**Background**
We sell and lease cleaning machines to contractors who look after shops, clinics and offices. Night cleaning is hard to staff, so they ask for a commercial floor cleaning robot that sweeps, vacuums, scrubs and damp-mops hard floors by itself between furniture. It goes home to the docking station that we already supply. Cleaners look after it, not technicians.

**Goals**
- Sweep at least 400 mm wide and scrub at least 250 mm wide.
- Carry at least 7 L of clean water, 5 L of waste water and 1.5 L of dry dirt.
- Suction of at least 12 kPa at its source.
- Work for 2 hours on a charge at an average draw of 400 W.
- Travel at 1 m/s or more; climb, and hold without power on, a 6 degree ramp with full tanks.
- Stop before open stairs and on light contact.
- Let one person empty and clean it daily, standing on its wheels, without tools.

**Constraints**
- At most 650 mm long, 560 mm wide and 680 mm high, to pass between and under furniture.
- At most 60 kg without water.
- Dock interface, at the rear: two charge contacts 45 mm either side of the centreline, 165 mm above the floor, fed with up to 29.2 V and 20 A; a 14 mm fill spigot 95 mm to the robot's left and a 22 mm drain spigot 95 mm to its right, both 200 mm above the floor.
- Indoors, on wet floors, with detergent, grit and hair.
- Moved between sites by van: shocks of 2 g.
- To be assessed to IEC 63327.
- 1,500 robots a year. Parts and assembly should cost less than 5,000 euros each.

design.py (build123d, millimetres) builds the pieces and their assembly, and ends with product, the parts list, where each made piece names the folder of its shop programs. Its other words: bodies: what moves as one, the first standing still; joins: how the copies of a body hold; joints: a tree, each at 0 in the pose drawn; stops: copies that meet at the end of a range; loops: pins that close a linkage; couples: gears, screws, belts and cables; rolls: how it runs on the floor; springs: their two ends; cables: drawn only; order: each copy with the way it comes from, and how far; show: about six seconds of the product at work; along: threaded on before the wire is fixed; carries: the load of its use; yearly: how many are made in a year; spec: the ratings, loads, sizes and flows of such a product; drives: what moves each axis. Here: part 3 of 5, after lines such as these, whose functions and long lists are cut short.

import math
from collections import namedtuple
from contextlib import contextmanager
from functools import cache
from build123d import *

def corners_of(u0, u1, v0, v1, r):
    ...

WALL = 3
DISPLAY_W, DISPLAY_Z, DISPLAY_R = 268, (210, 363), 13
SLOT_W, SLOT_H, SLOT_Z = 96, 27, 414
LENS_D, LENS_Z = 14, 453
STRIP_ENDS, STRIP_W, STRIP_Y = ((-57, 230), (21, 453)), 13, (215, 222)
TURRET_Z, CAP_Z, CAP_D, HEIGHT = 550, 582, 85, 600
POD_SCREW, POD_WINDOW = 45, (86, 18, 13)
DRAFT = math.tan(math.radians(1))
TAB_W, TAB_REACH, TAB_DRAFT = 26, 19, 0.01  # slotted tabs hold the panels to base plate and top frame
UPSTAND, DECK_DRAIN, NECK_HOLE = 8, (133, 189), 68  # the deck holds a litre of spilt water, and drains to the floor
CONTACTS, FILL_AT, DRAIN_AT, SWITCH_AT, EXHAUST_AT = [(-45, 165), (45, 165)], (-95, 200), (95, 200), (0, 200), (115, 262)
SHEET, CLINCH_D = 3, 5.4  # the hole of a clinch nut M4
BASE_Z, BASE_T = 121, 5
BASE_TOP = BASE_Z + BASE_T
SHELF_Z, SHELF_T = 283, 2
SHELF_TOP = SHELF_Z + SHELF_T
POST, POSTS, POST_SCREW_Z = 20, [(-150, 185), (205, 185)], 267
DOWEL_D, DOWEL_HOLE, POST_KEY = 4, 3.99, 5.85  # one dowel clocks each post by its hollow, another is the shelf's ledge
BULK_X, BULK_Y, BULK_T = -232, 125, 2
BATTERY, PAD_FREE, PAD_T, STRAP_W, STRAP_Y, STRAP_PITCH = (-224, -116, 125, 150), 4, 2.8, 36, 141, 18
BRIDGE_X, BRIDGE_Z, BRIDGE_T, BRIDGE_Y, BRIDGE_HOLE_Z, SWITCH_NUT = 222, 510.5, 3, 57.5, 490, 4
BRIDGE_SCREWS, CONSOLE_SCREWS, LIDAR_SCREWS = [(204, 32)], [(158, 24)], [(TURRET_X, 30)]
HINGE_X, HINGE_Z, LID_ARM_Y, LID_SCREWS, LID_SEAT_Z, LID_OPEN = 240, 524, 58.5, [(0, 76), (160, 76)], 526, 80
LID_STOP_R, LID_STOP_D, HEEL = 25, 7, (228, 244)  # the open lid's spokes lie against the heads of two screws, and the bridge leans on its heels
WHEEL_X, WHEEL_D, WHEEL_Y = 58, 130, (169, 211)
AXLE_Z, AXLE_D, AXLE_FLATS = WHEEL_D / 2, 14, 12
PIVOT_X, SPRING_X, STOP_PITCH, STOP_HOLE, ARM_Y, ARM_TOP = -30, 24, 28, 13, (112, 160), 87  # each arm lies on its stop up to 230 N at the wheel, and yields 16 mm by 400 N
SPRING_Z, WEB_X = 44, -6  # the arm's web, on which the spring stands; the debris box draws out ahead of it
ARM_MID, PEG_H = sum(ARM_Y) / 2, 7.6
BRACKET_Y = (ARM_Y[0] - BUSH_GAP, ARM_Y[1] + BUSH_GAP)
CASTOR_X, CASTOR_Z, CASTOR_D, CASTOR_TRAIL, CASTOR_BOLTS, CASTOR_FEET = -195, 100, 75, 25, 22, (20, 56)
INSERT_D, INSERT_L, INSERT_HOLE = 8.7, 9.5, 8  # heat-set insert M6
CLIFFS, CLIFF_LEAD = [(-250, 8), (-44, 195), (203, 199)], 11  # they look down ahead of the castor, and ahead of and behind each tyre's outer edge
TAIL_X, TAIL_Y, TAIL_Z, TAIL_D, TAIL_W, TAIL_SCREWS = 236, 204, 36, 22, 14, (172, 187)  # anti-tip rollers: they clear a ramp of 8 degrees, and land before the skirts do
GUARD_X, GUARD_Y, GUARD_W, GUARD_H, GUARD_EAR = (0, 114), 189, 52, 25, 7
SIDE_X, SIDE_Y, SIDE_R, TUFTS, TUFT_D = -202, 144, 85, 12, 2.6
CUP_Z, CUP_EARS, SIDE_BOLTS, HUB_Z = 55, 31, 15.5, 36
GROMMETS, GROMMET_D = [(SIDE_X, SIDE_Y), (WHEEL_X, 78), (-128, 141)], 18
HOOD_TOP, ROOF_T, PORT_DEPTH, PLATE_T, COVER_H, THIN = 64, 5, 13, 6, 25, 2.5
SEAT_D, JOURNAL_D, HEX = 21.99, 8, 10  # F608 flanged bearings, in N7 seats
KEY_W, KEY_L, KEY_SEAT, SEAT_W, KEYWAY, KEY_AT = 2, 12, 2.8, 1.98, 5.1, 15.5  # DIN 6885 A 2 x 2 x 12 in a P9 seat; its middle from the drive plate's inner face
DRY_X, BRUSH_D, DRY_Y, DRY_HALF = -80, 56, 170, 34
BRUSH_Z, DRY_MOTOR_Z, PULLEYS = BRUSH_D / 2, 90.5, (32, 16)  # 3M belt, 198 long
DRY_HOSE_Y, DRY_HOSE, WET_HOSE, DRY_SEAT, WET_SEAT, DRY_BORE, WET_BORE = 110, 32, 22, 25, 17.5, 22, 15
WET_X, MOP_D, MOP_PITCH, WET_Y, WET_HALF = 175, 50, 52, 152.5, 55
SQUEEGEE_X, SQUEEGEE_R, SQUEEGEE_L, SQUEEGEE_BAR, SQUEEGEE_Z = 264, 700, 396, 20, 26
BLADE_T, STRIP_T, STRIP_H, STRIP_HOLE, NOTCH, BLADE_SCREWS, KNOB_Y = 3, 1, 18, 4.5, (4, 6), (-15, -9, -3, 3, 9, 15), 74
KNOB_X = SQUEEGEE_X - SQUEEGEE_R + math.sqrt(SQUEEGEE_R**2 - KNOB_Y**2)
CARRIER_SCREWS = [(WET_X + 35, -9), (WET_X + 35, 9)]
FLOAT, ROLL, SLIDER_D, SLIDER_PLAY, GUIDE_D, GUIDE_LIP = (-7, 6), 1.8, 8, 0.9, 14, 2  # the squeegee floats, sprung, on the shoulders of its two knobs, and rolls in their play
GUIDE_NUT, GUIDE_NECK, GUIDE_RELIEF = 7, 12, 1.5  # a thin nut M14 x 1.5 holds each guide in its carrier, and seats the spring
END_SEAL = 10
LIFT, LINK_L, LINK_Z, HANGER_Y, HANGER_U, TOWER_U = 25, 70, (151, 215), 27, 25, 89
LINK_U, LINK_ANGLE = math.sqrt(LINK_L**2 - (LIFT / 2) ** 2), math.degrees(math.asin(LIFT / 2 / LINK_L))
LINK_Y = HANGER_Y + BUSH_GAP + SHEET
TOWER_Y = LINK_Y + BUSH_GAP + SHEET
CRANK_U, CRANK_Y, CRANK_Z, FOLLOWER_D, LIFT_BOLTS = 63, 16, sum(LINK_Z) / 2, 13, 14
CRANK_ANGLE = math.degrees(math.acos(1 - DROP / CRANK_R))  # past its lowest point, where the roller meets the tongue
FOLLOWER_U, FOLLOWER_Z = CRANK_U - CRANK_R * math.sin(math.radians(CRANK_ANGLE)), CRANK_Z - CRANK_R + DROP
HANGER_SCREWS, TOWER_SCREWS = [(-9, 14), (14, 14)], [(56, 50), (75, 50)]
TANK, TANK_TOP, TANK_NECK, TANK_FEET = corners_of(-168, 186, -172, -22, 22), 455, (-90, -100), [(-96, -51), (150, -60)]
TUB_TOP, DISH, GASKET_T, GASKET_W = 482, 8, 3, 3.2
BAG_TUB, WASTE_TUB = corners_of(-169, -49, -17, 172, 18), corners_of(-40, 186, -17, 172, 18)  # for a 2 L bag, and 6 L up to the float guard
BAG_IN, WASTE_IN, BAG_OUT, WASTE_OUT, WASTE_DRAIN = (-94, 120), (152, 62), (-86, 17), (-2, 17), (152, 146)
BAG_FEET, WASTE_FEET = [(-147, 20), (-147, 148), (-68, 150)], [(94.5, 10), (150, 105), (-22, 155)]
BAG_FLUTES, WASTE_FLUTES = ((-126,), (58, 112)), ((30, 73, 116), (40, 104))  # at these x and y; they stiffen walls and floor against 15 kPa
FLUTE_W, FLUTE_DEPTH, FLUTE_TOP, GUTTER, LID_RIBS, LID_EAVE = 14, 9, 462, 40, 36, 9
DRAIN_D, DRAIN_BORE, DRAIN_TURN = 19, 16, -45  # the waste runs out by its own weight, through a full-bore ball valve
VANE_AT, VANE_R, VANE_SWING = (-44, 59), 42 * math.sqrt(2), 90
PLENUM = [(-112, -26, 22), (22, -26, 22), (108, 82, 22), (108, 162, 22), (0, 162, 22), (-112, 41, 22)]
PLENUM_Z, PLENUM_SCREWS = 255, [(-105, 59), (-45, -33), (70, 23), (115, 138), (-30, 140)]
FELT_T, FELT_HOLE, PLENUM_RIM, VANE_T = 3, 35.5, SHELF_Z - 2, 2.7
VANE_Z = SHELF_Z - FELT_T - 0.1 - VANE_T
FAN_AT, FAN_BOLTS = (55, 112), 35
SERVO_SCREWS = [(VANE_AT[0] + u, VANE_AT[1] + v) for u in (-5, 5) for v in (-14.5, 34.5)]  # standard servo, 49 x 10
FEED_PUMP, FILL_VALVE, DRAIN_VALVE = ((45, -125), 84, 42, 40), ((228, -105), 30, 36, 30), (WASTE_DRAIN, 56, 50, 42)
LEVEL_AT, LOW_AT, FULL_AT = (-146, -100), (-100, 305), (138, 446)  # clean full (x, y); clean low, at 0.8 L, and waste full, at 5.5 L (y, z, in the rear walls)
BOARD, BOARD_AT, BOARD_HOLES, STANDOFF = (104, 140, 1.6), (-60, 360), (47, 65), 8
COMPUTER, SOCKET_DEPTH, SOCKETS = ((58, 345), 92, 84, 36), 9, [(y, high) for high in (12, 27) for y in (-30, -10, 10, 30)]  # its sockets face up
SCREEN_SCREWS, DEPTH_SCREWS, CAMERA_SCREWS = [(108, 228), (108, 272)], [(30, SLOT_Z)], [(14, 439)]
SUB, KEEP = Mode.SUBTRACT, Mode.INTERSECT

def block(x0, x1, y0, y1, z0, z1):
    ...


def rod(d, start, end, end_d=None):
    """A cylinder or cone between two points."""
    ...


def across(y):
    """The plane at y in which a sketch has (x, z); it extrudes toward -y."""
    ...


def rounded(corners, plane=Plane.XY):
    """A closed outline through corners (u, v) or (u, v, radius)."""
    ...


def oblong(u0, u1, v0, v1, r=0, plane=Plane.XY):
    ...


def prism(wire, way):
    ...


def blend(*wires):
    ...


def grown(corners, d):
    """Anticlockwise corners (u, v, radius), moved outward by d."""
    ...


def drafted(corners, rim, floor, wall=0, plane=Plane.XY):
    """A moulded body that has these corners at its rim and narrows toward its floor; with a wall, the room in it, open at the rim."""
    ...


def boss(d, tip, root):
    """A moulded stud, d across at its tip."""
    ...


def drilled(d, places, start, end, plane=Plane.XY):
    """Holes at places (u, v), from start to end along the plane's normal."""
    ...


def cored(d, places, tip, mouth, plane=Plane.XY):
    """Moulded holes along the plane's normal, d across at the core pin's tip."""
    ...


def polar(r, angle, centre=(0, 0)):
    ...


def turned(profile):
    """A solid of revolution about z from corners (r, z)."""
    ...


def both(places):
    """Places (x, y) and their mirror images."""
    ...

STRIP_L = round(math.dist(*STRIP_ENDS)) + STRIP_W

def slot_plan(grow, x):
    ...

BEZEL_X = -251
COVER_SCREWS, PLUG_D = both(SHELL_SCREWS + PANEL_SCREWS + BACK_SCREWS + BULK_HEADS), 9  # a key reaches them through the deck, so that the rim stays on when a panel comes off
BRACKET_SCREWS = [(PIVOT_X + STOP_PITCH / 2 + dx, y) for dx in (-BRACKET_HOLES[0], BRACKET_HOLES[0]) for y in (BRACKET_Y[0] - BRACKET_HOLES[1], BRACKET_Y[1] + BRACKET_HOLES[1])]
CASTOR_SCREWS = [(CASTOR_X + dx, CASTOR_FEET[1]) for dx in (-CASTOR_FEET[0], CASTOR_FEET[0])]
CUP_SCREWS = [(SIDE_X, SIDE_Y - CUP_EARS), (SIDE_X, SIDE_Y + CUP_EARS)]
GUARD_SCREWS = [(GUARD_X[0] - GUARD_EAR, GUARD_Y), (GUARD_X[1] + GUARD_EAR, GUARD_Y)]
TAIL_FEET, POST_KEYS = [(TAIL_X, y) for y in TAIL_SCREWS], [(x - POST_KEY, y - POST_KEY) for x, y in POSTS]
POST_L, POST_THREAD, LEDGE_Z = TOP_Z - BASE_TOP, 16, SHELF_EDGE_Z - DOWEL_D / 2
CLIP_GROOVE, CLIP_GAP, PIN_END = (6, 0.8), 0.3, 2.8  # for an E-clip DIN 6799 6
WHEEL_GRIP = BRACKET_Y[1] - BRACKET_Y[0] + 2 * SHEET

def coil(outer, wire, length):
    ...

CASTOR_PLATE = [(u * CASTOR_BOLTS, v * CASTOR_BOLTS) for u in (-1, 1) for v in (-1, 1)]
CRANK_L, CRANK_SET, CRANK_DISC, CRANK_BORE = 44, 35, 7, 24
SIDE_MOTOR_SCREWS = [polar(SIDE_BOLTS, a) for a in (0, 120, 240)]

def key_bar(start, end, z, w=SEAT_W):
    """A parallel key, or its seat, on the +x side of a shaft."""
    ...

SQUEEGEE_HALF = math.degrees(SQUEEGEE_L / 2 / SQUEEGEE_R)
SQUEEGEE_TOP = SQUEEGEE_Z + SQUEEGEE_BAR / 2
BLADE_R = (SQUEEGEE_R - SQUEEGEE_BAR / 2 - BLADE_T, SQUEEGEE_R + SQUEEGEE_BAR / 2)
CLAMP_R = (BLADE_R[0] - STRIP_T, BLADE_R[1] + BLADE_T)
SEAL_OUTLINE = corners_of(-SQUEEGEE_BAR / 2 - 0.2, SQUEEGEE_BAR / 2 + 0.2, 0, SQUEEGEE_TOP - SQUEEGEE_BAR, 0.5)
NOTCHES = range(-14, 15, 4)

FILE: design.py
SLIDERS = both([(KNOB_X - SQUEEGEE_X + SQUEEGEE_R, KNOB_Y)])
GUIDE_SPAN = (SQUEEGEE_TOP + FLOAT[1], HOOD_TOP + SHEET + GUIDE_LIP)  # the bar meets its foot, the star knob its flange
SLIDER_L, SLIDER_THREAD, SQUEEGEE_SPRING = GUIDE_SPAN[1] - FLOAT[0] - SQUEEGEE_TOP, 13, (17, 1, HOOD_TOP - GUIDE_NUT - SQUEEGEE_TOP)


def radial(angle, r, z=SQUEEGEE_Z):
    return (*polar(r, angle), z)


def curved(r, t, low, high, hole):
    with BuildPart() as strip:
        with BuildSketch(Plane.XZ.rotated((0, 0, -SQUEEGEE_HALF))):
            with Locations((r + t / 2, (low + high) / 2)):
                Rectangle(t, high - low)
        revolve(axis=Axis.Z, revolution_arc=2 * SQUEEGEE_HALF)
        add([rod(hole, radial(a, r - 1), radial(a, r + t + 1)) for a in BLADE_SCREWS], mode=SUB)
    return strip.part


def make_squeegee_body():
    with BuildPart() as body:
        add(curved(SQUEEGEE_R - SQUEEGEE_BAR / 2, SQUEEGEE_BAR, SQUEEGEE_TOP - SQUEEGEE_BAR, SQUEEGEE_TOP, 4))
        add(drilled(WET_SEAT, [(SQUEEGEE_R, 0)], 0, 50) + drilled(6, SLIDERS, SQUEEGEE_TOP - SLIDER_THREAD, SQUEEGEE_TOP), mode=SUB)
    return body.part


def make_front_blade():
    with BuildPart() as blade:  # its notches let the water in
        add(curved(BLADE_R[0], BLADE_T, 0, SQUEEGEE_TOP, STRIP_HOLE))
        add([Rot(0, 0, a) * block(BLADE_R[0] - 1, BLADE_R[0] + BLADE_T + 1, -NOTCH[0] / 2, NOTCH[0] / 2, 0, NOTCH[1]) for a in NOTCHES], mode=SUB)
    return blade.part


def make_rear_blade():
    return curved(BLADE_R[1], BLADE_T, 0, SQUEEGEE_TOP, STRIP_HOLE)


def make_front_clamp():
    return curved(CLAMP_R[0], STRIP_T, SQUEEGEE_Z - STRIP_H / 2, SQUEEGEE_Z + STRIP_H / 2, STRIP_HOLE)


def make_rear_clamp():
    return curved(CLAMP_R[1], STRIP_T, SQUEEGEE_Z - STRIP_H / 2, SQUEEGEE_Z + STRIP_H / 2, STRIP_HOLE)


def make_end_seal():
    """It shuts one end of the room between the blades; x is along the bar's radius, y up."""
    with BuildPart() as seal:
        with BuildSketch():
            add(Face(rounded(SEAL_OUTLINE)))
        extrude(amount=END_SEAL)
    return seal.part


def make_squeegee_carrier():
    with BuildPart() as carrier:
        with BuildSketch(Plane.XY.offset(HOOD_TOP)):
            add(Face(rounded([(CARRIER_SCREWS[0][0] - 8, -17, 3), (KNOB_X + 13, -13, 10), (KNOB_X + 13, 13, 10), (CARRIER_SCREWS[0][0] - 8, 17, 3)])))
            with Locations(*CARRIER_SCREWS):
                Circle(2.25, mode=SUB)
            with Locations((KNOB_X, 0)):
                Circle(GUIDE_D / 2, mode=SUB)
        extrude(amount=SHEET)
    return carrier.part


def make_squeegee_guide():
    (low, top), r, bore = GUIDE_SPAN, GUIDE_D / 2 + 0.04, (SLIDER_D + SLIDER_PLAY) / 2
    neck, crest, start, stop = GUIDE_NECK / 2, GUIDE_D / 2, HOOD_TOP - GUIDE_NUT - 2, HOOD_TOP - GUIDE_RELIEF
    thread = [(neck, start - 1), (crest, start), (crest, stop), (neck, stop), (neck, HOOD_TOP), (crest, HOOD_TOP)]
    with BuildPart() as guide:
        with BuildSketch(Plane.XZ):
            Polygon((bore, low), (neck - 0.4, low), (neck, low + 0.8), *thread, (r, HOOD_TOP + 0.5), (r, top - GUIDE_LIP), (r + 2, top - GUIDE_LIP), (r + 2, top), (bore, top), align=None)
        revolve(axis=Axis.Z)
    return guide.part


def make_squeegee_spring():
    return coil(*SQUEEGEE_SPRING)


# ---------------------------------------------------------------- tanks and air
TANK_WALL, TANK_MID, NECK_D, NECK_TOP, MOUTH_D = 3, 370, 62, 478, 46
LOW_SPOT = Vector(TANK[1][0] - 1.5 * DRAFT * (TANK_MID - LOW_AT[1]), *LOW_AT)
FULL_SPOT = Vector(WASTE_TUB[1][0] - DRAFT * (TUB_TOP - FULL_AT[1]), *FULL_AT)


@cache
def tank_body(wall=0):
    """The clean water tank: two feet locate it in the shelf and carry its ports."""
    low, high = SHELF_TOP + wall, TANK_TOP - wall
    with BuildPart() as body:
        add(blend(*(rounded(grown(TANK, -wall - 1.5 * DRAFT * abs(z - TANK_MID)), Plane.XY.offset(z)) for z in (low, TANK_MID, high))))
        fillet(body.faces().sort_by(Axis.Z)[0].edges() + body.faces().sort_by(Axis.Z)[-1].edges(), 9 - wall)
        add(rod(NECK_D - 2 * wall, (*TANK_NECK, NECK_TOP - wall), (*TANK_NECK, TANK_TOP - 10), NECK_D + 3 - 2 * wall))
        add([rod(25 - 2 * wall, (x, y, SHELF_TOP - 10 + wall), (x, y, SHELF_TOP + 10), 31 - 2 * wall) for x, y in TANK_FEET])
        foot, floor, roof, neck = body.faces().filter_by(Axis.Z).group_by(Axis.Z)
        fillet([wire.edge() for face in floor + roof for wire in face.inner_wires()], 1.5 + wall)
        fillet(foot.edges() + neck.edges(), 4 - wall)
    return body.part


def make_clean_tank():
    with BuildPart() as tank:
        add(tank_body())
        add(tank_body(TANK_WALL), mode=SUB)
        add(drilled(MOUTH_D, [TANK_NECK], NECK_TOP - 5, NECK_TOP) + drilled(12, TANK_FEET, SHELF_TOP - 10, SHELF_TOP - 5) + drilled(12, [LEVEL_AT], TANK_TOP - 5, TANK_TOP), mode=SUB)
        add(drilled(12, [LOW_AT], LOW_SPOT.X - 5, LOW_SPOT.X + 1, Plane.YZ), mode=SUB)
    return tank.part


def pipe(at, d, low, high):
    """A moulded pipe through a tub's floor, d across at its lower end, and its bore."""
    floor, r = SHELF_TOP + THIN / 2, d / 2 - min(1.8, d / 6)
    outer = [(0, low), (d / 2, low), (pipe_top(d, low, floor) / 2, floor), (pipe_top(d, low, high) / 2, high), (0, high)]
    bore = [(0, low), (r, low), (r - (high - low) * TAB_DRAFT, high), (0, high)]
    return Pos(*at) * turned(outer), Pos(*at) * turned(bore)


def pipe_top(d, low, high):
    floor = SHELF_TOP + THIN / 2
    return d + 2 * DRAFT * (floor - low) - 2 * TAB_DRAFT * (high - floor)


BAG_PIPES = [(BAG_IN, DRY_HOSE, 263, 450), (BAG_OUT, 36, 281, 305)]  # both inlets rise above what the tubs hold
WASTE_PIPES = [(WASTE_IN, WET_HOSE, 263, 462), (WASTE_OUT, 36, 281, 462), (WASTE_DRAIN, DRAIN_D, 265, SHELF_TOP + THIN)]


def tub_body(corners, flutes, wall=0):
    """Flutes run up its walls, and across its floor as far as a gutter; with a wall, its room."""
    (x0, y0, _), _, (x1, y1, _), _ = grown(corners, -DRAFT * (TUB_TOP - SHELF_TOP) - FLUTE_DEPTH)
    w, (xs, ys) = FLUTE_W / 2, flutes
    upright_ = [corners_of(x - w, x + w, *span, 4) for x in xs for span in ((y0 - 30, y0), (y1, y1 + 30))] + [corners_of(*span, y - w, y + w, 4) for y in ys for span in ((x0 - 30, x0), (x1, x1 + 30))]
    with BuildPart() as body:
        add(drafted(corners, TUB_TOP, SHELF_TOP, wall))
        add([drafted(grown(flute, wall), SHELF_TOP - 1, FLUTE_TOP + wall) for flute in upright_], mode=SUB)
        add([drafted(grown(corners_of(x - w + 2, x + w - 2, y0 - 15, corners[2][1] - GUTTER, 3), wall), SHELF_TOP - 1, SHELF_TOP + FLUTE_DEPTH + wall) for x in xs], mode=SUB)
    return body.part


def tub(corners, flutes, pipes, feet):
    with BuildPart() as body:
        add(prism(rounded(grown(corners, 4), Plane.XY.offset(TUB_TOP - THIN)), (0, 0, THIN)))
        add(tub_body(corners, flutes))
        add(tub_body(corners, flutes, THIN), mode=SUB)
        add([pipe(*p)[0] for p in pipes] + [boss(7.5, (x, y, SHELF_TOP + 15), (x, y, SHELF_TOP + 1)) for x, y in feet])
        add([pipe(*p)[1] for p in pipes] + cored(2.6, feet, SHELF_TOP + 12.5, SHELF_TOP), mode=SUB)
    return body.part


def make_bag_chamber():
    return tub(BAG_TUB, BAG_FLUTES, BAG_PIPES, BAG_FEET)


def make_waste_tank(sensor=True):
    with BuildPart() as tank:
        add(tub(WASTE_TUB, WASTE_FLUTES, WASTE_PIPES, WASTE_FEET))
        if sensor:
            add(drilled(12, [FULL_AT], FULL_SPOT.X - 5, FULL_SPOT.X + 1, Plane.YZ), mode=SUB)
    return tank.part


def lid_dish(corners, wall=0):
    return drafted(grown(corners, -THIN - GASKET_W), TUB_TOP + THIN, TUB_TOP - DISH, wall)


def tub_lid(corners, front, rear):
    """A dished, ribbed plug whose eaves shed water outside the deck's upstand; its gasket is squeezed into the tub's mouth."""
    (x0, y0, r), _, (x1, y1, _), _ = corners
    spaced = lambda a, b: [a + (b - a) * k / n for n in [round((b - a) / LID_RIBS)] for k in range(1, n)]
    ribs = [corners_of(x - 1, x + 1, y0 + 7, y1 - 7, 0) for x in spaced(x0, x1)] + [corners_of(x0 + 7, x1 - 7, y - 1, y + 1, 0) for y in spaced(y0, y1)]
    with BuildPart() as lid:
        add(prism(oblong(x0 - front, x1 + rear, y0 - LID_EAVE, y1 + LID_EAVE, r + 4, Plane.XY.offset(TUB_TOP)), (0, 0, THIN)))
        add(lid_dish(corners))
        add(lid_dish(corners, THIN), mode=SUB)
        add([drafted(rib, TUB_TOP - DISH + THIN - 1, TUB_TOP + 2.4) for rib in ribs])
    return lid.part


def make_bag_lid():
    return tub_lid(BAG_TUB, LID_EAVE, 4)


def make_waste_lid():
    return tub_lid(WASTE_TUB, 4, LID_EAVE)


def gasket_edges(corners):
    return grown(corners, 0.45 - THIN), grown(corners, -THIN - GASKET_W - 0.4)


def gasket(corners):
    with BuildPart() as ring:
        with BuildSketch(Plane.XY.offset(TUB_TOP - GASKET_T)):
            outside, inside = gasket_edges(corners)
            add(Face(rounded(outside)))
            add(Face(rounded(inside)), mode=SUB)
        extrude(amount=GASKET_T)
    return ring.part


def make_bag_gasket():
    return gasket(BAG_TUB)


def make_waste_gasket():
    return gasket(WASTE_TUB)


FAN_SCREWS = [polar(FAN_BOLTS, a, FAN_AT) for a in (30, 150, 270)]


def make_plenum():
    x, y = VANE_AT
    with BuildPart() as plenum:
        with BuildSketch(Plane.XY.offset(SHELF_Z - 4)):
            with Locations(*PLENUM_SCREWS):
                Circle(9)
                Circle(2.25, mode=SUB)
        extrude(amount=4)
        add(drafted(PLENUM, SHELF_Z, PLENUM_Z))
        add([drafted(PLENUM, SHELF_Z, PLENUM_Z, THIN), prism(rounded(grown(PLENUM, 0.5), Plane.XY.offset(PLENUM_RIM)), (0, 0, FELT_T))], mode=SUB)
        post = turned([(0, PLENUM_Z + 1), (3, PLENUM_Z + 1), (2.2, VANE_Z - 0.1, 1.8), (0, VANE_Z - 0.1)])  # backs the vane against the suction
        add([Pos(*at) * post for at in (BAG_OUT, WASTE_OUT)])
        add([boss(6.5, (u, v, PLENUM_Z + 10), (u, v, PLENUM_Z + 1)) for u, v in SERVO_SCREWS])
        add(drilled(2.3, SERVO_SCREWS, PLENUM_Z, PLENUM_Z + 8) + drilled(4.5, FAN_SCREWS, PLENUM_Z, PLENUM_Z + 3) + drilled(38, [FAN_AT], PLENUM_Z, PLENUM_Z + 3), mode=SUB)
        add(block(x - 10.1, x + 10.1, y - 10.1, y + 30.1, PLENUM_Z, PLENUM_Z + 3), mode=SUB)
    return plenum.part


def make_plenum_felt():
    """It seals the plenum's rim and both outlets, and the vane slides under it."""
    with BuildPart() as felt:
        with BuildSketch(Plane.XY.offset(SHELF_Z - FELT_T)):
            add(Face(rounded(PLENUM)))
            with Locations(BAG_OUT, WASTE_OUT):
                Circle(FELT_HOLE / 2, mode=SUB)
        extrude(amount=FELT_T)
    return felt.part


def spline(grow, low, high):
    """The 25 teeth of a standard servo's output."""
    return prism(rounded([polar((2.95, 2.65)[k % 2] + grow, 360 * k / 50) for k in range(50)], Plane.XY.offset(low)), (0, 0, high - low))


def make_air_vane():
    """It shuts the outlet of the tub that isn't in use."""
    with BuildPart() as vane:
        with BuildSketch(Plane.XY.offset(VANE_Z)):
            with Locations((VANE_R, 0)):
                Circle(20)
            Polygon((0, -6), (VANE_R, -12), (VANE_R, 12), (0, 6), align=None)
        extrude(amount=VANE_T)
        add(boss(12, (0, 0, PLENUM_Z + 12), (0, 0, VANE_Z + VANE_T)))
        add([spline(0.03, PLENUM_Z + 12, PLENUM_Z + 15), rod(3.3, (0, 0, PLENUM_Z), (0, 0, SHELF_Z)), boss(6.6, (0, 0, PLENUM_Z + 17.5), (0, 0, SHELF_Z))], mode=SUB)
    return vane.part

def make_charge_contact():
    with BuildPart() as contact:  # M6 stud
        with BuildSketch(Plane.XZ):
            Polygon((0, -18), (2.4, -18), (3, -17.4), (3, -2), (2.3, -2), (2.3, 0), (11, 0), (11, 6), (9, 8), (0, 8), align=None)
        revolve(axis=Axis.Z)
    return contact.part


def make_water_port():
    with BuildPart() as port:  # M12 thread, then a tail for the hose
        with BuildSketch(Plane.XZ):
            Polygon((2.5, -26), (3.5, -26), (4, -24), (4, -14), (5, -14), (6, -13), (6, -3), (4.8, -3), (4.8, 0), (11, 0), (11, 4), (7, 4), (7, 13), (5, 16), (2.5, 16), align=None)
        revolve(axis=Axis.Z)
    return port.part


def make_drain_port():
    r, bore = DRAIN_D / 2, DRAIN_BORE / 2
    with BuildPart() as port:  # M22 thread, then a tail for the hose
        with BuildSketch(Plane.XZ):
            Polygon((bore, -32), (r - 0.5, -32), (r, -30), (r, -14), (10, -14), (11, -13), (11, -3), (10.2, -3), (10.2, 0), (15, 0), (15, 4), (11, 4), (11, 13), (9.8, 16), (bore, 16), align=None)
        revolve(axis=Axis.Z)
    return port.part


def make_control_board():
    with BuildPart() as board:
        with BuildSketch():
            Rectangle(*BOARD[:2])
            with GridLocations(2 * BOARD_HOLES[0], 2 * BOARD_HOLES[1], 2, 2):
                Circle(1.6, mode=SUB)
        extrude(amount=BOARD[2])
    return board.part


# ---------------------------------------------------------------- bought parts, by their outside
def hexagon(af, low, high):
    return prism(rounded([polar(af / math.sqrt(3), 60 * k) for k in range(6)], Plane.XY.offset(low)), (0, 0, high - low))


def revolved(profile, less=(), more=()):
    with BuildPart() as body:
        add([turned(profile), *more])
        if less:
            add(list(less), mode=SUB)
    return body.part


def fused(*solids, less=()):
    with BuildPart() as body:
        add(list(solids))
        if less:
            add(list(less), mode=SUB)
    return body.part


def upright(d, low, high, x=0, y=0):
    return rod(d, (x, y, low), (x, y, high))


def casing(x0, x1, y0, y1, z0, z1, r=3):
    return prism(oblong(x0, x1, y0, y1, r, Plane.XY.offset(z0)), (0, 0, z1 - z0))


def shank(d, length):
    return [(0, -length), (0.39 * d, -length), (d / 2, 0.12 * d - length)]


def make_screw(d, length):
    """ISO 7380"""
    r, high, key = {3: (2.85, 1.65, 2), 4: (3.8, 2.2, 2.5), 5: (4.75, 2.75, 3), 6: (5.25, 3.3, 4)}[d]
    return revolved([*shank(d, length), (d / 2, 0), (r, 0), (r, 0.15 * high), (0.9 * r, 0.42 * high), (0.45 * r, high), (0, high)], [hexagon(key, 0.35 * high, high)])


def make_stop_screw():
    """ISO 4762 M4 x 6"""
    r = LID_STOP_D / 2
    return revolved([*shank(4, 6), (2, 0), (r, 0), (r, 3.6), (r - 0.4, 4), (0, 4)], [hexagon(3, 1.8, 4)])


def make_countersunk_screw(length):
    """ISO 10642 M4"""
    return revolved([*shank(4, length), (2, -2.48), (4.48, 0), (0, 0)], [hexagon(2.5, -1.7, 0)])


def make_tapping_screw(d, length):
    r, high = 0.945 * d, 0.83 * d
    return revolved([(0, -length), (0.1 * d, -length), (d / 2, 0.8 * d - length), (d / 2, 0), (r, 0), (r, 0.57 * high), (0.66 * r, high), (0, high)], [block(-r / 2, r / 2, -0.35, 0.35, high / 2, high), block(-0.35, 0.35, -r / 2, r / 2, high / 2, high)])


def make_set_screw(d, length):
    return revolved([*shank(d, length), (d / 2, 0), (0, 0)], [hexagon(d / 2, -0.39 * length, 0)])


def make_shoulder_screw(d, length, thread, reach):
    return revolved([*shank(thread, length + reach), (thread / 2, -length), (d / 2 - 0.02, -length), (d / 2 - 0.02, 0), (0.82 * d, 0), (0.82 * d, 0.7 * d), (0, 0.7 * d)], [hexagon(d / 2, 0.3 * d, d)])


def knob_head(across_, high):
    """Its outline (r, z) and its flutes."""
    flutes = [upright(across_ / 4, high / 2, high, *polar(across_ * 0.55, 60 * k)) for k in range(6)]
    return [(across_ / 3, 0), (across_ / 3, high / 2), (across_ / 2, high / 2), (across_ / 2, high, 1), (0, high)], flutes


def make_thumb_screw():
    head, flutes = knob_head(18, 14)
    return revolved([*shank(4, 16), (2, 0), *head], flutes)


def make_star_knob():
    (head, flutes), r = knob_head(25, 12), SLIDER_D / 2 - 0.02
    return revolved([*shank(6, SLIDER_L + 11), (3, -SLIDER_L), (r, -SLIDER_L), (r, 0), *head], flutes)


def make_dowel(length):
    """ISO 2338"""
    r = DOWEL_D / 2
    return revolved([(0, 0), (r - 0.4, 0), (r, 0.4), (r, length - 0.4), (r - 0.4, length), (0, length)])


def make_key():
    return fused(key_bar(0, KEY_W, 0, KEY_W))


def make_insert():
    """A plain pilot leads it into its hole; the plastic melts into its two knurls."""
    r, pilot = INSERT_D / 2, INSERT_HOLE / 2 - 0.05
    knurl = lambda z: prism(rounded([polar((r, pilot - 0.1)[k % 2], 360 * k / 48) for k in range(48)], Plane.XY.offset(z)), (0, 0, -2.5))
    return fused(upright(2 * pilot, -INSERT_L, 0), knurl(0), knurl(-4.5), less=[upright(6, -INSERT_L, 0)])


def make_nut(d, af, high):
    edge = 0.13 * high + 0.02 * af
    return fused(hexagon(af, 0, high) & turned([(d / 2, 0), (af / 2 - 0.02, 0), (af * 0.58, edge), (af * 0.58, high - edge), (af / 2 - 0.02, high), (d / 2, high)]))


def make_lock_nut():
    """ISO 10511 M4"""
    return fused(make_nut(4, 7, 3.2), turned([(2, 3.2), (3.3, 3.2), (2.8, 5), (2, 5)]))


def make_ring(bore, outer, low, high):
    return revolved([(bore / 2, low), (outer / 2, low), (outer / 2, high), (bore / 2, high)])


def make_e_clip():
    return revolved([(3, 0), (6, 0), (6, 0.7), (3, 0.7)], [block(0, 7, -2.63, 2.63, 0, 1)])


def make_bush():
    return revolved([(4.01, -1), (7.5, -1), (7.5, 0), (5.03, 0), (5.03, 2.6), (4.7, SHEET), (4.01, SHEET)])


def make_bearing_outer():
    return revolved([(6.3, -1.5), (12.5, -1.5), (12.5, 0), (11, 0), (11, 5.2), (10.7, 5.5), (6.3, 5.5), (6.3, 4), (9.5, 4), (9.5, 0), (6.3, 0)])


def make_bearing_inner():
    return revolved([(4, -1.5), (6.25, -1.5), (6.25, 0.05), (9.45, 0.05), (9.45, 3.95), (6.25, 3.95), (6.25, 5.5), (4, 5.5)])


def make_hub_axle():
    """z is the distance from the robot's middle; the drum beside the wheel is the brake."""
    start, y0, y1 = ARM_Y[0] - 10, WHEEL_Y[0], WHEEL_Y[1]
    flats = [block(way * AXLE_FLATS / 2, way * 9, -9, 9, start, ARM_Y[1]) for way in (-1, 1)]
    return revolved([(0, start), (6.2, start), (7, start + 0.8), (7, ARM_Y[1]), (11, ARM_Y[1]), (11, y0 - 7), (30, y0 - 7, 1), (30, y0 + 0.5), (11, y0 + 0.5), (11, y0 + 9), (46, y0 + 9), (46, y1 - 11), (8, y1 - 11), (8, y1 - 5), (0, y1 - 5)], flats)


def make_hub_wheel():
    (y0, y1), r = WHEEL_Y, WHEEL_D / 2
    return revolved([(11.04, y0 + 1), (52, y0 + 1), (53, y0), (r, y0, 5), (r, y1, 3), (0, y1), (0, y1 - 4.9), (8.04, y1 - 4.9), (8.04, y1 - 10.5), (46.5, y1 - 10.5), (46.5, y0 + 8.9), (11.04, y0 + 8.9)])


def make_castor_plate():
    z = CASTOR_Z
    return fused(casing(-30, 30, -30, 30, z - 5, z, 6), upright(42, z - 9, z - 5), upright(10, z - 15, z - 9), upright(16, z - 18, z - 15), less=drilled(5, CASTOR_PLATE, z - 5, z))


def make_castor_fork():
    z, r = CASTOR_Z, CASTOR_D / 2
    leg = prism(rounded([(-16, z - 20), (CASTOR_TRAIL - 14, r - 12, 8), (CASTOR_TRAIL + 16, r - 12, 10), (18, z - 20)], across(7)), (0, -14, 0))
    return fused(upright(42, z - 21, z - 9.05), leg, less=[upright(10.06, z - 15, z), upright(16.5, z - 18.5, z - 14.95), rod(10.06, (CASTOR_TRAIL, -9, r), (CASTOR_TRAIL, 9, r))])


def make_castor_wheels():
    r = CASTOR_D / 2
    return revolved([(0, -28), (r, -28, 5), (r, -7.2, 2), (5, -7.2), (5, 7.2), (r, 7.2, 2), (r, 28, 5), (0, 28)])


def motor_case(d, length, pilot, proud, shaft, bolts, thread=3):
    """Its face is z = 0."""
    return revolved([(shaft / 2 + 0.03, proud), (pilot / 2, proud), (pilot / 2, 0), (d / 2, 0), (d / 2, -length, 2), (0, -length), (0, -20.05), (shaft / 2 + 0.03, -20.05)], drilled(thread, bolts, 0, -7))


def motor_shaft(d, length, flat, less=()):
    return revolved([(0, -20), (d / 2, -20), (d / 2, length - 0.5), (d / 2 - 0.5, length), (0, length)], [block(d / 2 - 0.5, d, -d, d, length - flat, length), *less] if flat else less)


SIDE_FACE = CUP_Z + 3
SIDE_SHAFT = SIDE_FACE - HUB_Z - 3
SIDE_BOLTS_FACE = [(x, -y) for x, y in SIDE_MOTOR_SCREWS]
LIFT_FACE = [(a * LIFT_BOLTS, b * LIFT_BOLTS) for a in (-1, 1) for b in (-1, 1)]


def make_lift_motor():
    return fused(casing(-19, 40, -20, 20, -31, 0, 4), upright(14, 0, SHEET), rod(31, (39, 0, -15.6), (97, 0, -15.6)), less=[upright(8.06, -20.05, 5), *drilled(4, LIFT_FACE, 0, -8)])


def make_cam_follower():
    return revolved([*shank(5, 7), (2.5, 0), (5, 0), (5, 1), (FOLLOWER_D / 2, 1), (FOLLOWER_D / 2, 14, 0.5), (0, 14)], [hexagon(3, 11, 14)])


def pulley_r(count):
    """3M belt: pitch 3, its cord 0.38 above the teeth."""
    return count * 3 / math.tau - 0.38


def make_pulley(count, bore, hub, flange):
    r = pulley_r(count)
    grooves = [upright(1.7, 1, 12, *polar(r - 0.3, 360 * k / count)) for k in range(count)]
    return revolved([(bore / 2, 1), (r, 1), (r, 12), (hub / 2, 12), (hub / 2, 19), (bore / 2, 19)], [*grooves, upright(bore, 0, 19), rod(3, (0, 0, 16), (hub, 0, 16))], [upright(2 * r + 4.4, flange, flange + 1)])


def make_belt():
    (big, small), span = map(pulley_r, PULLEYS), DRY_MOTOR_Z - BRUSH_Z
    lean = math.degrees(math.asin((big - small) / span))

    def loop(t):
        low, high = [polar(big + t, a, (0, BRUSH_Z)) for a in (180 - lean, 270, lean)], [polar(small + t, a, (0, DRY_MOTOR_Z)) for a in (lean, 90, 180 - lean)]
        return Wire([Edge.make_three_point_arc(*low), Edge.make_line(low[2], high[0]), Edge.make_three_point_arc(*high), Edge.make_line(high[2], low[0])])

    return fused(Solid.extrude(Face(loop(1.3), [loop(0)]), Vector(0, 0, 9)))


def roller_bore(half):
    return hexagon(HEX + 0.15, -half - 1, half + 1)


def make_brush_roller():
    """Six V-shaped rows of bristles on a core sweep toward the middle."""
    half, r = DRY_Y - 2, BRUSH_D / 2 - 0.1
    star = [polar(radius, 60 * k + a) for k in range(6) for radius, a in ((15, -10), (r, -5), (r, 5), (15, 10))]
    rows = Solid.extrude_linear_with_rotation(Face(rounded(star, Plane.XY)), (0, 0, 0), (0, 0, half - 4), 45)
    return fused(rows, rows.mirror(Plane.XY), upright(32, -half, half), less=[roller_bore(half)])


def make_mop_roller():
    half = WET_Y - 2.5
    return revolved([(0, -half), (MOP_D / 2, -half, 2), (MOP_D / 2, half, 2), (0, half)], [roller_bore(half)])


def make_unit(unit, round_body=False):
    """A pump, valve or box on two feet, with its plug socket on top."""
    _, length, width, high = unit
    feet = [(way * (length / 2 + 5), 0) for way in (-1, 1)]
    if round_body:
        body = [casing(-length / 2, 0, -width / 2, width / 2, 0, high), rod(width - 8, (0, 0, high / 2), (length / 2, 0, high / 2)), *(upright(8, high, high + 10, -length / 4, y) for y in (-10, 10))]
    else:
        body = [casing(-length / 2, length / 2, -width / 2, width / 2, 0, high - 5), casing(-length / 2 + 4, length / 2 - 4, -6, 6, high - 5, high, 1)]
    return fused(casing(-length / 2 - 10, length / 2 + 10, -8, 8, 0, 4), *body, less=drilled(4.5, feet, 0, 4))


def make_drain_valve():
    """An angle ball valve on its actuator; the knob, under the base plate, opens it without power."""
    _, length, width, high = DRAIN_VALVE
    z = DRAIN_AT[1] - BASE_TOP
    body = [casing(-length / 2 - 10, length / 2 + 10, -8, 8, 0, 4), casing(-length / 2, length / 2, -width / 2, width / 2, 0, high), upright(32, high, z + 16), upright(DRAIN_D, z, z + 38)]
    body += [rod(DRAIN_D, (0, 0, z), (*polar(34, DRAIN_TURN), z)), upright(10, -10, 0), casing(-11, 11, -3, 3, -20, -8, 2)]
    return fused(*body, less=[*drilled(4.5, [(way * (length / 2 + 5), 0) for way in (-1, 1)], 0, 4), upright(DRAIN_BORE - 1, z - 8, z + 38), rod(DRAIN_BORE - 1, (0, 0, z), (*polar(35, DRAIN_TURN), z))])


def make_computer():
    _, length, width, high = COMPUTER
    sockets = [block(length / 2 - SOCKET_DEPTH, length / 2, y - 6.5, y + 6.5, z - 3, z + 3) for y, z in SOCKETS]
    fins = [block(-length, length, y - 1.5, y + 1.5, high - 3, high) for y in range(-36, 37, 6)]
    feet = drilled(4.5, [(way * (length / 2 + 5), 0) for way in (-1, 1)], 0, 4)
    return fused(casing(-length / 2 - 10, length / 2 + 10, -8, 8, 0, 4), casing(-length / 2, length / 2, -width / 2, width / 2, 0, high), less=sockets + fins + feet)


def make_tail_roller():
    return revolved([*shank(5, 5), (2.5, 0), (5, 0), (5, 1), (TAIL_D / 2, 1, 1.5), (TAIL_D / 2, 11, 1.5), (0, 11)], [hexagon(4, 7, 11)])


def make_cable_lug():
    return fused(upright(12, 0, 1), block(0, 12, -3, 3, 0, 1), rod(6, (11, 0, 3), (20, 0, 3)), less=[upright(6.4, 0, 1)])


def make_neck_seal():
    r, hole = NECK_D / 2 - 0.4, NECK_HOLE / 2
    return revolved([(r + 1, -WALL - 1.5), (hole, -WALL - 1.5), (hole + 0.7, -WALL), (hole + 0.1, -WALL), (hole + 0.1, 0), (hole + 4, 0), (hole + 4, 1), (r, 3)])


def make_battery():
    x0, x1, y, high = BATTERY
    return fused(casing(x0, x1, -y, y, 0, high, 6), prism(oblong(-108, -50, high - 73, high - 53, 6, Plane.YZ.offset(x1 - 20)), (28, 0, 0)))


def make_fan():
    x, y = FAN_AT
    volute = turned([(0, 175), (30, 175, 3), (30, 212), (50, 212, 6), (50, PLENUM_Z, 4), (18, PLENUM_Z), (18, PLENUM_Z - 10), (0, PLENUM_Z - 10)])
    return fused(Pos(x, y) * volute, rod(DRY_HOSE, (x + 30, y, 232), (x + 66, y, 232)), less=[*drilled(4, FAN_SCREWS, PLENUM_Z, PLENUM_Z - 8), rod(DRY_HOSE - 4, (x + 52, y, 232), (x + 70, y, 232))])


def make_servo():
    holes = [(u - VANE_AT[0], v - VANE_AT[1]) for u, v in SERVO_SCREWS]
    return fused(casing(-10, 10, -10, 30, -27, 9.5, 1), casing(-9, 9, -17.5, 37.5, -2.5, 0, 1), less=[*drilled(4, holes, -3, 0), upright(5.96, 0.95, 10)])


def make_servo_spline():
    return fused(upright(5.9, 1, 11), spline(0, 11, 15), less=[upright(3, 8, 15)])


def make_dust_bag():
    """It slips over the inlet's riser, and wraps round the filter."""
    at, d, low, _ = BAG_PIPES[0]
    floor, plan = SHELF_TOP + 15, [(-152, 0, 12), (-116, 0, 12), (-116, 45, 6), (-66, 45, 12), (-66, 156, 12), (-152, 156, 12)]
    with BuildPart() as bag:
        add(prism(rounded(plan, Plane.XY.offset(floor)), (0, 0, 472 - floor)))
        add(prism(rounded(grown(plan, -1), Plane.XY.offset(floor + 2)), (0, 0, 469 - floor)), mode=SUB)
        add(upright(44, floor - 1, floor + 8, *at))
        add(upright(pipe_top(d, low, floor + 8) - 0.5, floor - 1, floor + 8, *at), mode=SUB)
    return bag.part


def pipe_cap(pipe_, d, low, high, slots):
    """A pleated filter, float cage or basket that is pushed onto a pipe's taper."""
    (at, *size), top = pipe_, pipe_[3]
    pleats = [Pos(*at) * Rot(0, 0, 360 * k / slots) * block(d / 2 - 5, d, -1, 1, top - low + 4, top + high - 4) for k in range(slots)]
    return fused(upright(d, top - low, top + high, *at), less=[*cored(pipe_top(*size) - 0.06, [at], top, top - low - 1), upright(size[0] - 8, top - 1, top + high - 3, *at), *pleats])


def make_tank_cap():
    return revolved([(0, -8), (MOUTH_D / 2 - 1.5, -8), (MOUTH_D / 2 + 0.8, -4.5), (MOUTH_D / 2 + 0.3, -3.2), (MOUTH_D / 2 + 0.3, 0), (30, 0), (30, 7, 2), (0, 7)], more=[casing(-20, 20, -3, 3, 6, 14, 2)])


def make_grommet(t):
    r = GROMMET_D / 2
    return revolved([(7, -1.5), (r + 0.2, -1.5), (r + 0.8, 0), (r, 0), (r, t), (r + 2, t), (r + 2, t + 1.5, 0.7), (7, t + 1.5)])


def make_blanking_plug():
    r = PLUG_D / 2
    return revolved([(0, -WALL - 0.6), (r, -WALL - 0.6), (r + 0.5, -WALL), (r + 0.1, -WALL), (r + 0.1, 0), (r + 1.5, 0), (r + 1.5, 1.5, 0.7), (0, 1.5)])


def make_level_sensor():
    return revolved([(0, -11), (4, -7), (4, -6), (5.5, -6), (7, -TANK_WALL - 0.3), (6.4, -TANK_WALL - 0.3), (6.4, 0), (8.5, 0), (8.5, 6), (0, 6)])


def make_clinch_nut():
    return revolved([(2, -0.9), (CLINCH_D / 2, -0.9), (CLINCH_D / 2, 0), (3.95, 0), (3.95, 2), (2, 2)])


def make_stud():
    return revolved([(0, 0), (2, 0), (2, 11.52), (1.55, 12), (0, 12)])


def make_tank_fitting():
    return revolved([(2.5, 6), (5.5, 6), (7, TANK_WALL + 0.3), (6.4, TANK_WALL + 0.3), (6.4, 0), (8.5, 0), (8.5, -3), (4, -3), (4, -14), (2.5, -14)])


def face_unit(solids, screws):
    return fused(*solids, less=drilled(3, [(side * y, z) for y, z in screws for side in (-1, 1)], BULK_X, BULK_X - 6, Plane.YZ))


def make_display():
    return face_unit([block(BULK_X - 8, BULK_X, -124, 124, DISPLAY_Z[0] + 8, DISPLAY_Z[1] - 8)], SCREEN_SCREWS)


def make_depth_camera():
    body = prism(slot_plan(-1.5, BEZEL_X + 0.5), (BULK_X - BEZEL_X - 0.5, 0, 0)).cut(*drilled(8, [(y, SLOT_Z) for y in (-30, -8, 30)], BEZEL_X, BEZEL_X + 1.5, Plane.YZ))
    return face_unit([body], DEPTH_SCREWS)


def make_colour_camera():
    barrel = rod(LENS_D - 0.6, (BULK_X - 2, 0, LENS_Z), (-265, 0, LENS_Z)) - rod(9, (-266, 0, LENS_Z), (-263.5, 0, LENS_Z), 5)
    return face_unit([block(BULK_X - 10, BULK_X, -19, 19, 433, 455), barrel], CAMERA_SCREWS)


def make_pod_camera():
    length, high, z = POD_WINDOW
    return fused(block(-38, 38, -9, 8, 0, 21), prism(oblong(0.5 - length / 2, length / 2 - 0.5, z - high / 2 + 0.5, z + high / 2 - 0.5, high / 2 - 1, across(-8)), (0, -2.3, 0)))


def make_range_sensor():
    return fused(upright(11.8, -WALL, 0), casing(-8, 8, -8, 8, 0, 8, 1))


def make_cliff_sensor():
    return fused(casing(-5, 8, -5, 5, 0, 2.5, 2), casing(6, 21, -6, 6, 0, 10, 1), less=[upright(3.4, 0, 3), upright(4, 9, 10, 12.5), upright(4, 9, 10, 17.5)])


def make_hall_switch():
    return fused(turned([*shank(6, 19), (3, 7), (0, 7)]), hexagon(9, 0, 4))


def make_lidar():
    z = BRIDGE_Z
    return fused(upright(44, z, z + 32), upright(41, z + 32, CAP_Z - 4), casing(-7, 7, -36, 36, z, z + 3), less=drilled(4.5, both([(0, LIDAR_SCREWS[0][1])]), z, z + 3))


def make_panel_switch(depth):
    """For a 22.3 hole, IEC 60947-5-1."""
    return revolved([(0, -depth), (10, -depth), (10, -13), (11, -13), (11, 0), (14.5, 0), (14.5, 2.5, 1), (7.05, 2.5), (7.05, -10), (0, -10)])


def make_stop_button():
    return revolved([(0, -6), (7, -6), (7, 6.5), (15, 6.5), (15, 14, 3), (0, 15)])


def make_main_switch():
    return fused(make_panel_switch(32), upright(14.1, -10, 5), casing(-2.5, 2.5, -7, 7, 5, 11, 1))


def make_hinge_spindle():
    return revolved([(0, BRIDGE_Y - BRIDGE_T), (4.02, BRIDGE_Y - BRIDGE_T), (4.02, 72), (0, 72)])


def make_hinge_barrel():
    return revolved([(4, LID_ARM_Y), (6.045, LID_ARM_Y), (6.045, LID_ARM_Y + SHEET), (7, LID_ARM_Y + SHEET), (7, 74), (0, 74), (0, 72), (4, 72)])


def make_led_strip():
    return fused(casing(-STRIP_L / 2 + 8, STRIP_L / 2 - 8, -4, 4, 2.5, STRIP_Y[1] - STRIP_Y[0] - 2, 1))


# ---------------------------------------------------------------- where each copy goes, in the order of assembly
PLACES, BODIES, JOINS, STEPS = {}, {"chassis": []}, [], [[]]
HERE = Location()
UP, DOWN, FORE, AFT, LEFT, RIGHT = (0, 0, 1), (0, 0, -1), (-1, 0, 0), (1, 0, 0), (0, -1, 0), (0, 1, 0)
SIDES = (("left", -1), ("right", 1))


def facing(point, way, x=None):
    """A place whose z points along way."""
    return Plane(point, x_dir=x, z_dir=way).location


def place(piece, at=HERE, body="chassis"):
    PLACES.setdefault(piece, []).append(at)
    copy = f"{piece}-{len(PLACES[piece])}"
    BODIES.setdefault(body, []).append(copy)
    return copy


def fit(copies, way, travel=150):
    STEPS[-1].append({"put": copies, "from": [round(v, 4) for v in way], "travel": travel})
    return copies


def put(piece, at=HERE, way=UP, body="chassis", travel=150, join=None):
    copy = fit([place(piece, at, body)], way, travel)[0]
    if join:
        JOINS.append([copy, *join])
    return copy


def screws(piece, points, way, body="chassis", travel=50):
    return fit([place(piece, facing(p, way), body) for p in points], way, travel)


def level(places, z):
    return [(x, y, z) for x, y in places]


@contextmanager
def group(name, way=UP, travel=250):
    """What is built on the bench, then fitted as one."""
    STEPS.append([])
    yield
    steps = STEPS.pop()
    STEPS[-1].append({"group": name, "steps": steps})
    fit(["@" + name], way, travel)


def pin(piece, start, way, grip, body):
    """A pin that goes in along way, and its two clips."""
    way = Vector(way)
    copy = put(piece, facing(start, way), -way, body, 100)
    side = Vector(DOWN if piece == "Wheel pin" else UP)
    clips = [place("E-clip", facing(Vector(start) + way * (grip / 2 + end * (grip / 2 + CLIP_GAP + 0.05)), way * end, -side), body) for end in (-1, 1)]
    JOINS.extend([clip, copy, "snap"] for clip in fit(clips, side, 15))


def bush(holder, face, way, body):
    put("Bush", facing(face, way), -Vector(way), body, 10, (holder, "press"))


def running_gear():
    plate = put("Base plate")
    for x, y in both(GROMMETS):
        put("Grommet", Pos(x, y, BASE_Z), travel=20, join=(plate, "snap"))
    JOINS.extend([dowel, plate, "press"] for dowel in fit([place("Dowel 4x12", Pos(x, y, BASE_Z)) for x, y in both(POST_KEYS)], UP, 20))
    posts = fit([place("Post", Pos(x, y, BASE_TOP)) for x, y in both(POSTS)], UP)
    screws("Screw M6x16", level(both(POSTS), BASE_Z), DOWN)
    for post, (x, y) in zip(posts, both(POSTS)):
        out = Vector(0, math.copysign(1, y))
        put("Dowel 4x20", facing(Vector(x, y, LEDGE_Z) - out * (POST / 2 + 4), out), -out, travel=30, join=(post, "press"))
    for name, side in SIDES:
        arm, out = f"{name} arm", (0, side, 0)
        put("Spring peg", facing((SPRING_X, side * ARM_MID, BASE_Z), DOWN), DOWN)
        screws("Screw M4x12", [(SPRING_X, side * ARM_MID, BASE_Z - PEG_H)], DOWN)
        put("Wheel spring", Pos(SPRING_X, side * ARM_MID, SPRING_Z), DOWN)
        with group(arm, DOWN):
            channel = put("Wheel arm", Pos(PIVOT_X, side * ARM_MID, AXLE_Z), body=arm)
            for y, way in ((ARM_Y[0], side), (ARM_Y[1], -side)):
                bush(channel, (PIVOT_X, side * y, AXLE_Z), (0, way, 0), arm)
            put("Spring peg", Pos(SPRING_X, side * ARM_MID, SPRING_Z), body=arm)
            screws("Screw M4x12", [(SPRING_X, side * ARM_MID, SPRING_Z + PEG_H)], UP, arm)
            for y, turn in ((BRACKET_Y[0], -side), (BRACKET_Y[1], side)):  # the pins line them up, with no spring on the arm
                put("Wheel bracket", Pos(PIVOT_X + STOP_PITCH / 2, side * y) * Rot(0, 0, 90 - 90 * turn), (0, turn, 0))
            for x in (PIVOT_X, PIVOT_X + STOP_PITCH):
                pin("Wheel pin", (x, side * (BRACKET_Y[1] + SHEET), AXLE_Z), (0, -side, 0), WHEEL_GRIP, "chassis")
        screws("Screw M5x20", [(x, side * y, BASE_Z - SHEET) for x, y in BRACKET_SCREWS], DOWN)  # long enough to catch with the spring free, and to draw it to its preload
        put("Axle spacer", facing((WHEEL_X, side * (ARM_Y[0] + SHEET), AXLE_Z), out), AFT, arm)
        axle = facing((WHEEL_X, 0, AXLE_Z), out, AFT)
        fit([place("Hub motor axle", axle, arm), place("Hub motor wheel", axle, f"{name} wheel")], out)
        screws("Axle nut", [(WHEEL_X, side * ARM_Y[0], AXLE_Z)], (0, -side, 0), arm)
        put("Mudguard", Pos(0, side * GUARD_Y, BASE_TOP))
        screws("Screw M4x8", [(x, side * y, BASE_TOP + WALL) for x, y in GUARD_SCREWS], UP)
        with group(f"{name} tail", DOWN):
            put("Tail leg", Pos(TAIL_X, 0) * Rot(0, 0, 90 - 90 * side))
            screws("Tail roller", [(TAIL_X, side * TAIL_Y, TAIL_Z)], out)
        screws("Screw M5x8", [(x, side * y, BASE_Z - SHEET) for x, y in TAIL_FEET], DOWN)
    with group("castor", DOWN):
        at = Pos(CASTOR_X, 0)
        put("Castor bracket", at)
        fit([place("Castor plate", at), place("Castor fork", at, "castor fork"), place("Castor wheels", facing((CASTOR_X + CASTOR_TRAIL, 0, CASTOR_D / 2), RIGHT), "castor wheels")], DOWN)
        screws("Screw M5x8", [(CASTOR_X + x, y, CASTOR_Z + SHEET) for x, y in CASTOR_PLATE], UP)
    screws("Screw M5x8", level(both(CASTOR_SCREWS), BASE_Z - SHEET), DOWN)
    for name, side in SIDES:
        at = Pos(SIDE_X, side * SIDE_Y)
        with group(f"{name} brush drive", DOWN):
            put("Motor cup", at)
            face = at * facing((0, 0, SIDE_FACE), DOWN, AFT)
            fit([place("Side motor", face), place("Side motor shaft", face, f"{name} brush")], UP)
            screws("Screw M3x8", [(SIDE_X + x, side * SIDE_Y + y, CUP_Z) for x, y in SIDE_MOTOR_SCREWS], DOWN)
        screws("Screw M4x8", [(x, side * y, BASE_Z - WALL) for x, y in CUP_SCREWS], DOWN)
    fit([place("Cliff sensor", facing((x, y, BASE_Z), DOWN, (0, y, 0))) for x, y in both(CLIFFS)], DOWN)
    screws("Screw M3x6", level(both(CLIFFS), BASE_Z - 2.5), DOWN)


def lift_frame(x):
    """The dry deck's tower stands behind it, the wet deck's ahead."""
    return Pos(x, 0) * Rot(0, 0, 0 if x == DRY_X else 180)


def lift(name, x):
    at, way = lift_frame(x), 1 if x == DRY_X else -1
    spot = lambda u, y, z: (x + way * u, way * y, z)
    away, inward, outward, crank, deck = (-way, 0, 0), (0, way, 0), (0, -way, 0), f"{name} crank", f"{name} deck"
    with group(f"{name} lift"):
        clinch("Clinch nut", put("Lift tower", at), [spot(u, y, BASE_TOP + SHEET) for u, y in both(TOWER_SCREWS)], UP)
        along, up = polar(1, CRANK_ANGLE)
        flat = Vector(-way * along, 0, up)
        face = spot(CRANK_U, -TOWER_Y, CRANK_Z)
        fit([place("Lift motor", facing(face, inward, (way, 0, 0))), place("Lift motor shaft", facing(face, inward, flat), crank)], outward)
        screws("Screw M4x8", [spot(CRANK_U + u, SHEET - TOWER_Y, CRANK_Z + z) for u, z in LIFT_FACE], inward, travel=100)
        put("Crank", facing(spot(CRANK_U, CRANK_Y, CRANK_Z), outward, (-way * up, 0, -along)), inward, crank)
        screws("Set screw M4x4", [flat * 7.5 + spot(CRANK_U, CRANK_Y - CRANK_SET, CRANK_Z)], flat, crank, 12)
        for which, z, flip in (("lower", LINK_Z[0], 180), ("upper", LINK_Z[1], 0)):
            body = f"{name} {which} link"
            with group(body, away):
                link = put("Lift link", at * Pos(0, 0, z - LIFT / 2) * Rot(0, -LINK_ANGLE, 0) * Rot(flip, 0, 0), body=body)
                for side in (-1, 1):
                    bush(link, (x, side * (LINK_Y - SHEET), z - LIFT / 2), (0, side, 0), body)
                    bush(link, (x + way * LINK_U, side * LINK_Y, z), (0, -side, 0), body)
            pin("Tower pin", (x + way * LINK_U, -TOWER_Y, z), RIGHT, 2 * TOWER_Y, "chassis")
        put("Hanger", at, away, deck)
        for z in LINK_Z:
            pin("Hanger pin", (x, -LINK_Y, z - LIFT / 2), RIGHT, 2 * LINK_Y, deck)
        screws("Cam follower", [spot(FOLLOWER_U, CRANK_Y, FOLLOWER_Z)], inward, crank)
    screws("Screw M4x10", [spot(u, y, BASE_Z) for u, y in both(TOWER_SCREWS)], DOWN)


def spun(x, y, z, angle=0):
    """A place on a deck's axis, its z pointing left."""
    return facing((x, y, z), LEFT, (math.cos(math.radians(angle)), 0, math.sin(math.radians(angle))))


def bearings(plate, x, y, axes, deck, rollers):
    """Pressed into the plate from inside, up to the flange."""
    out, inner = (0, math.copysign(1, y), 0), []
    for (u, z), roller in zip(axes, rollers):
        at = facing((x + u, y, z), out)
        rings = fit([place("Bearing outer ring", at, deck), place("Bearing inner ring", at, roller)], -Vector(out), 20)
        JOINS.append([rings[0], plate, "press"])
        inner.append(rings[1])
    return inner


def lock(piece, at, r, z, body):
    """A set screw on the flat of a shaft."""
    plane = Plane(at)
    screws(piece, [plane.from_local_coords((r, 0, z))], plane.x_dir, body, 12)
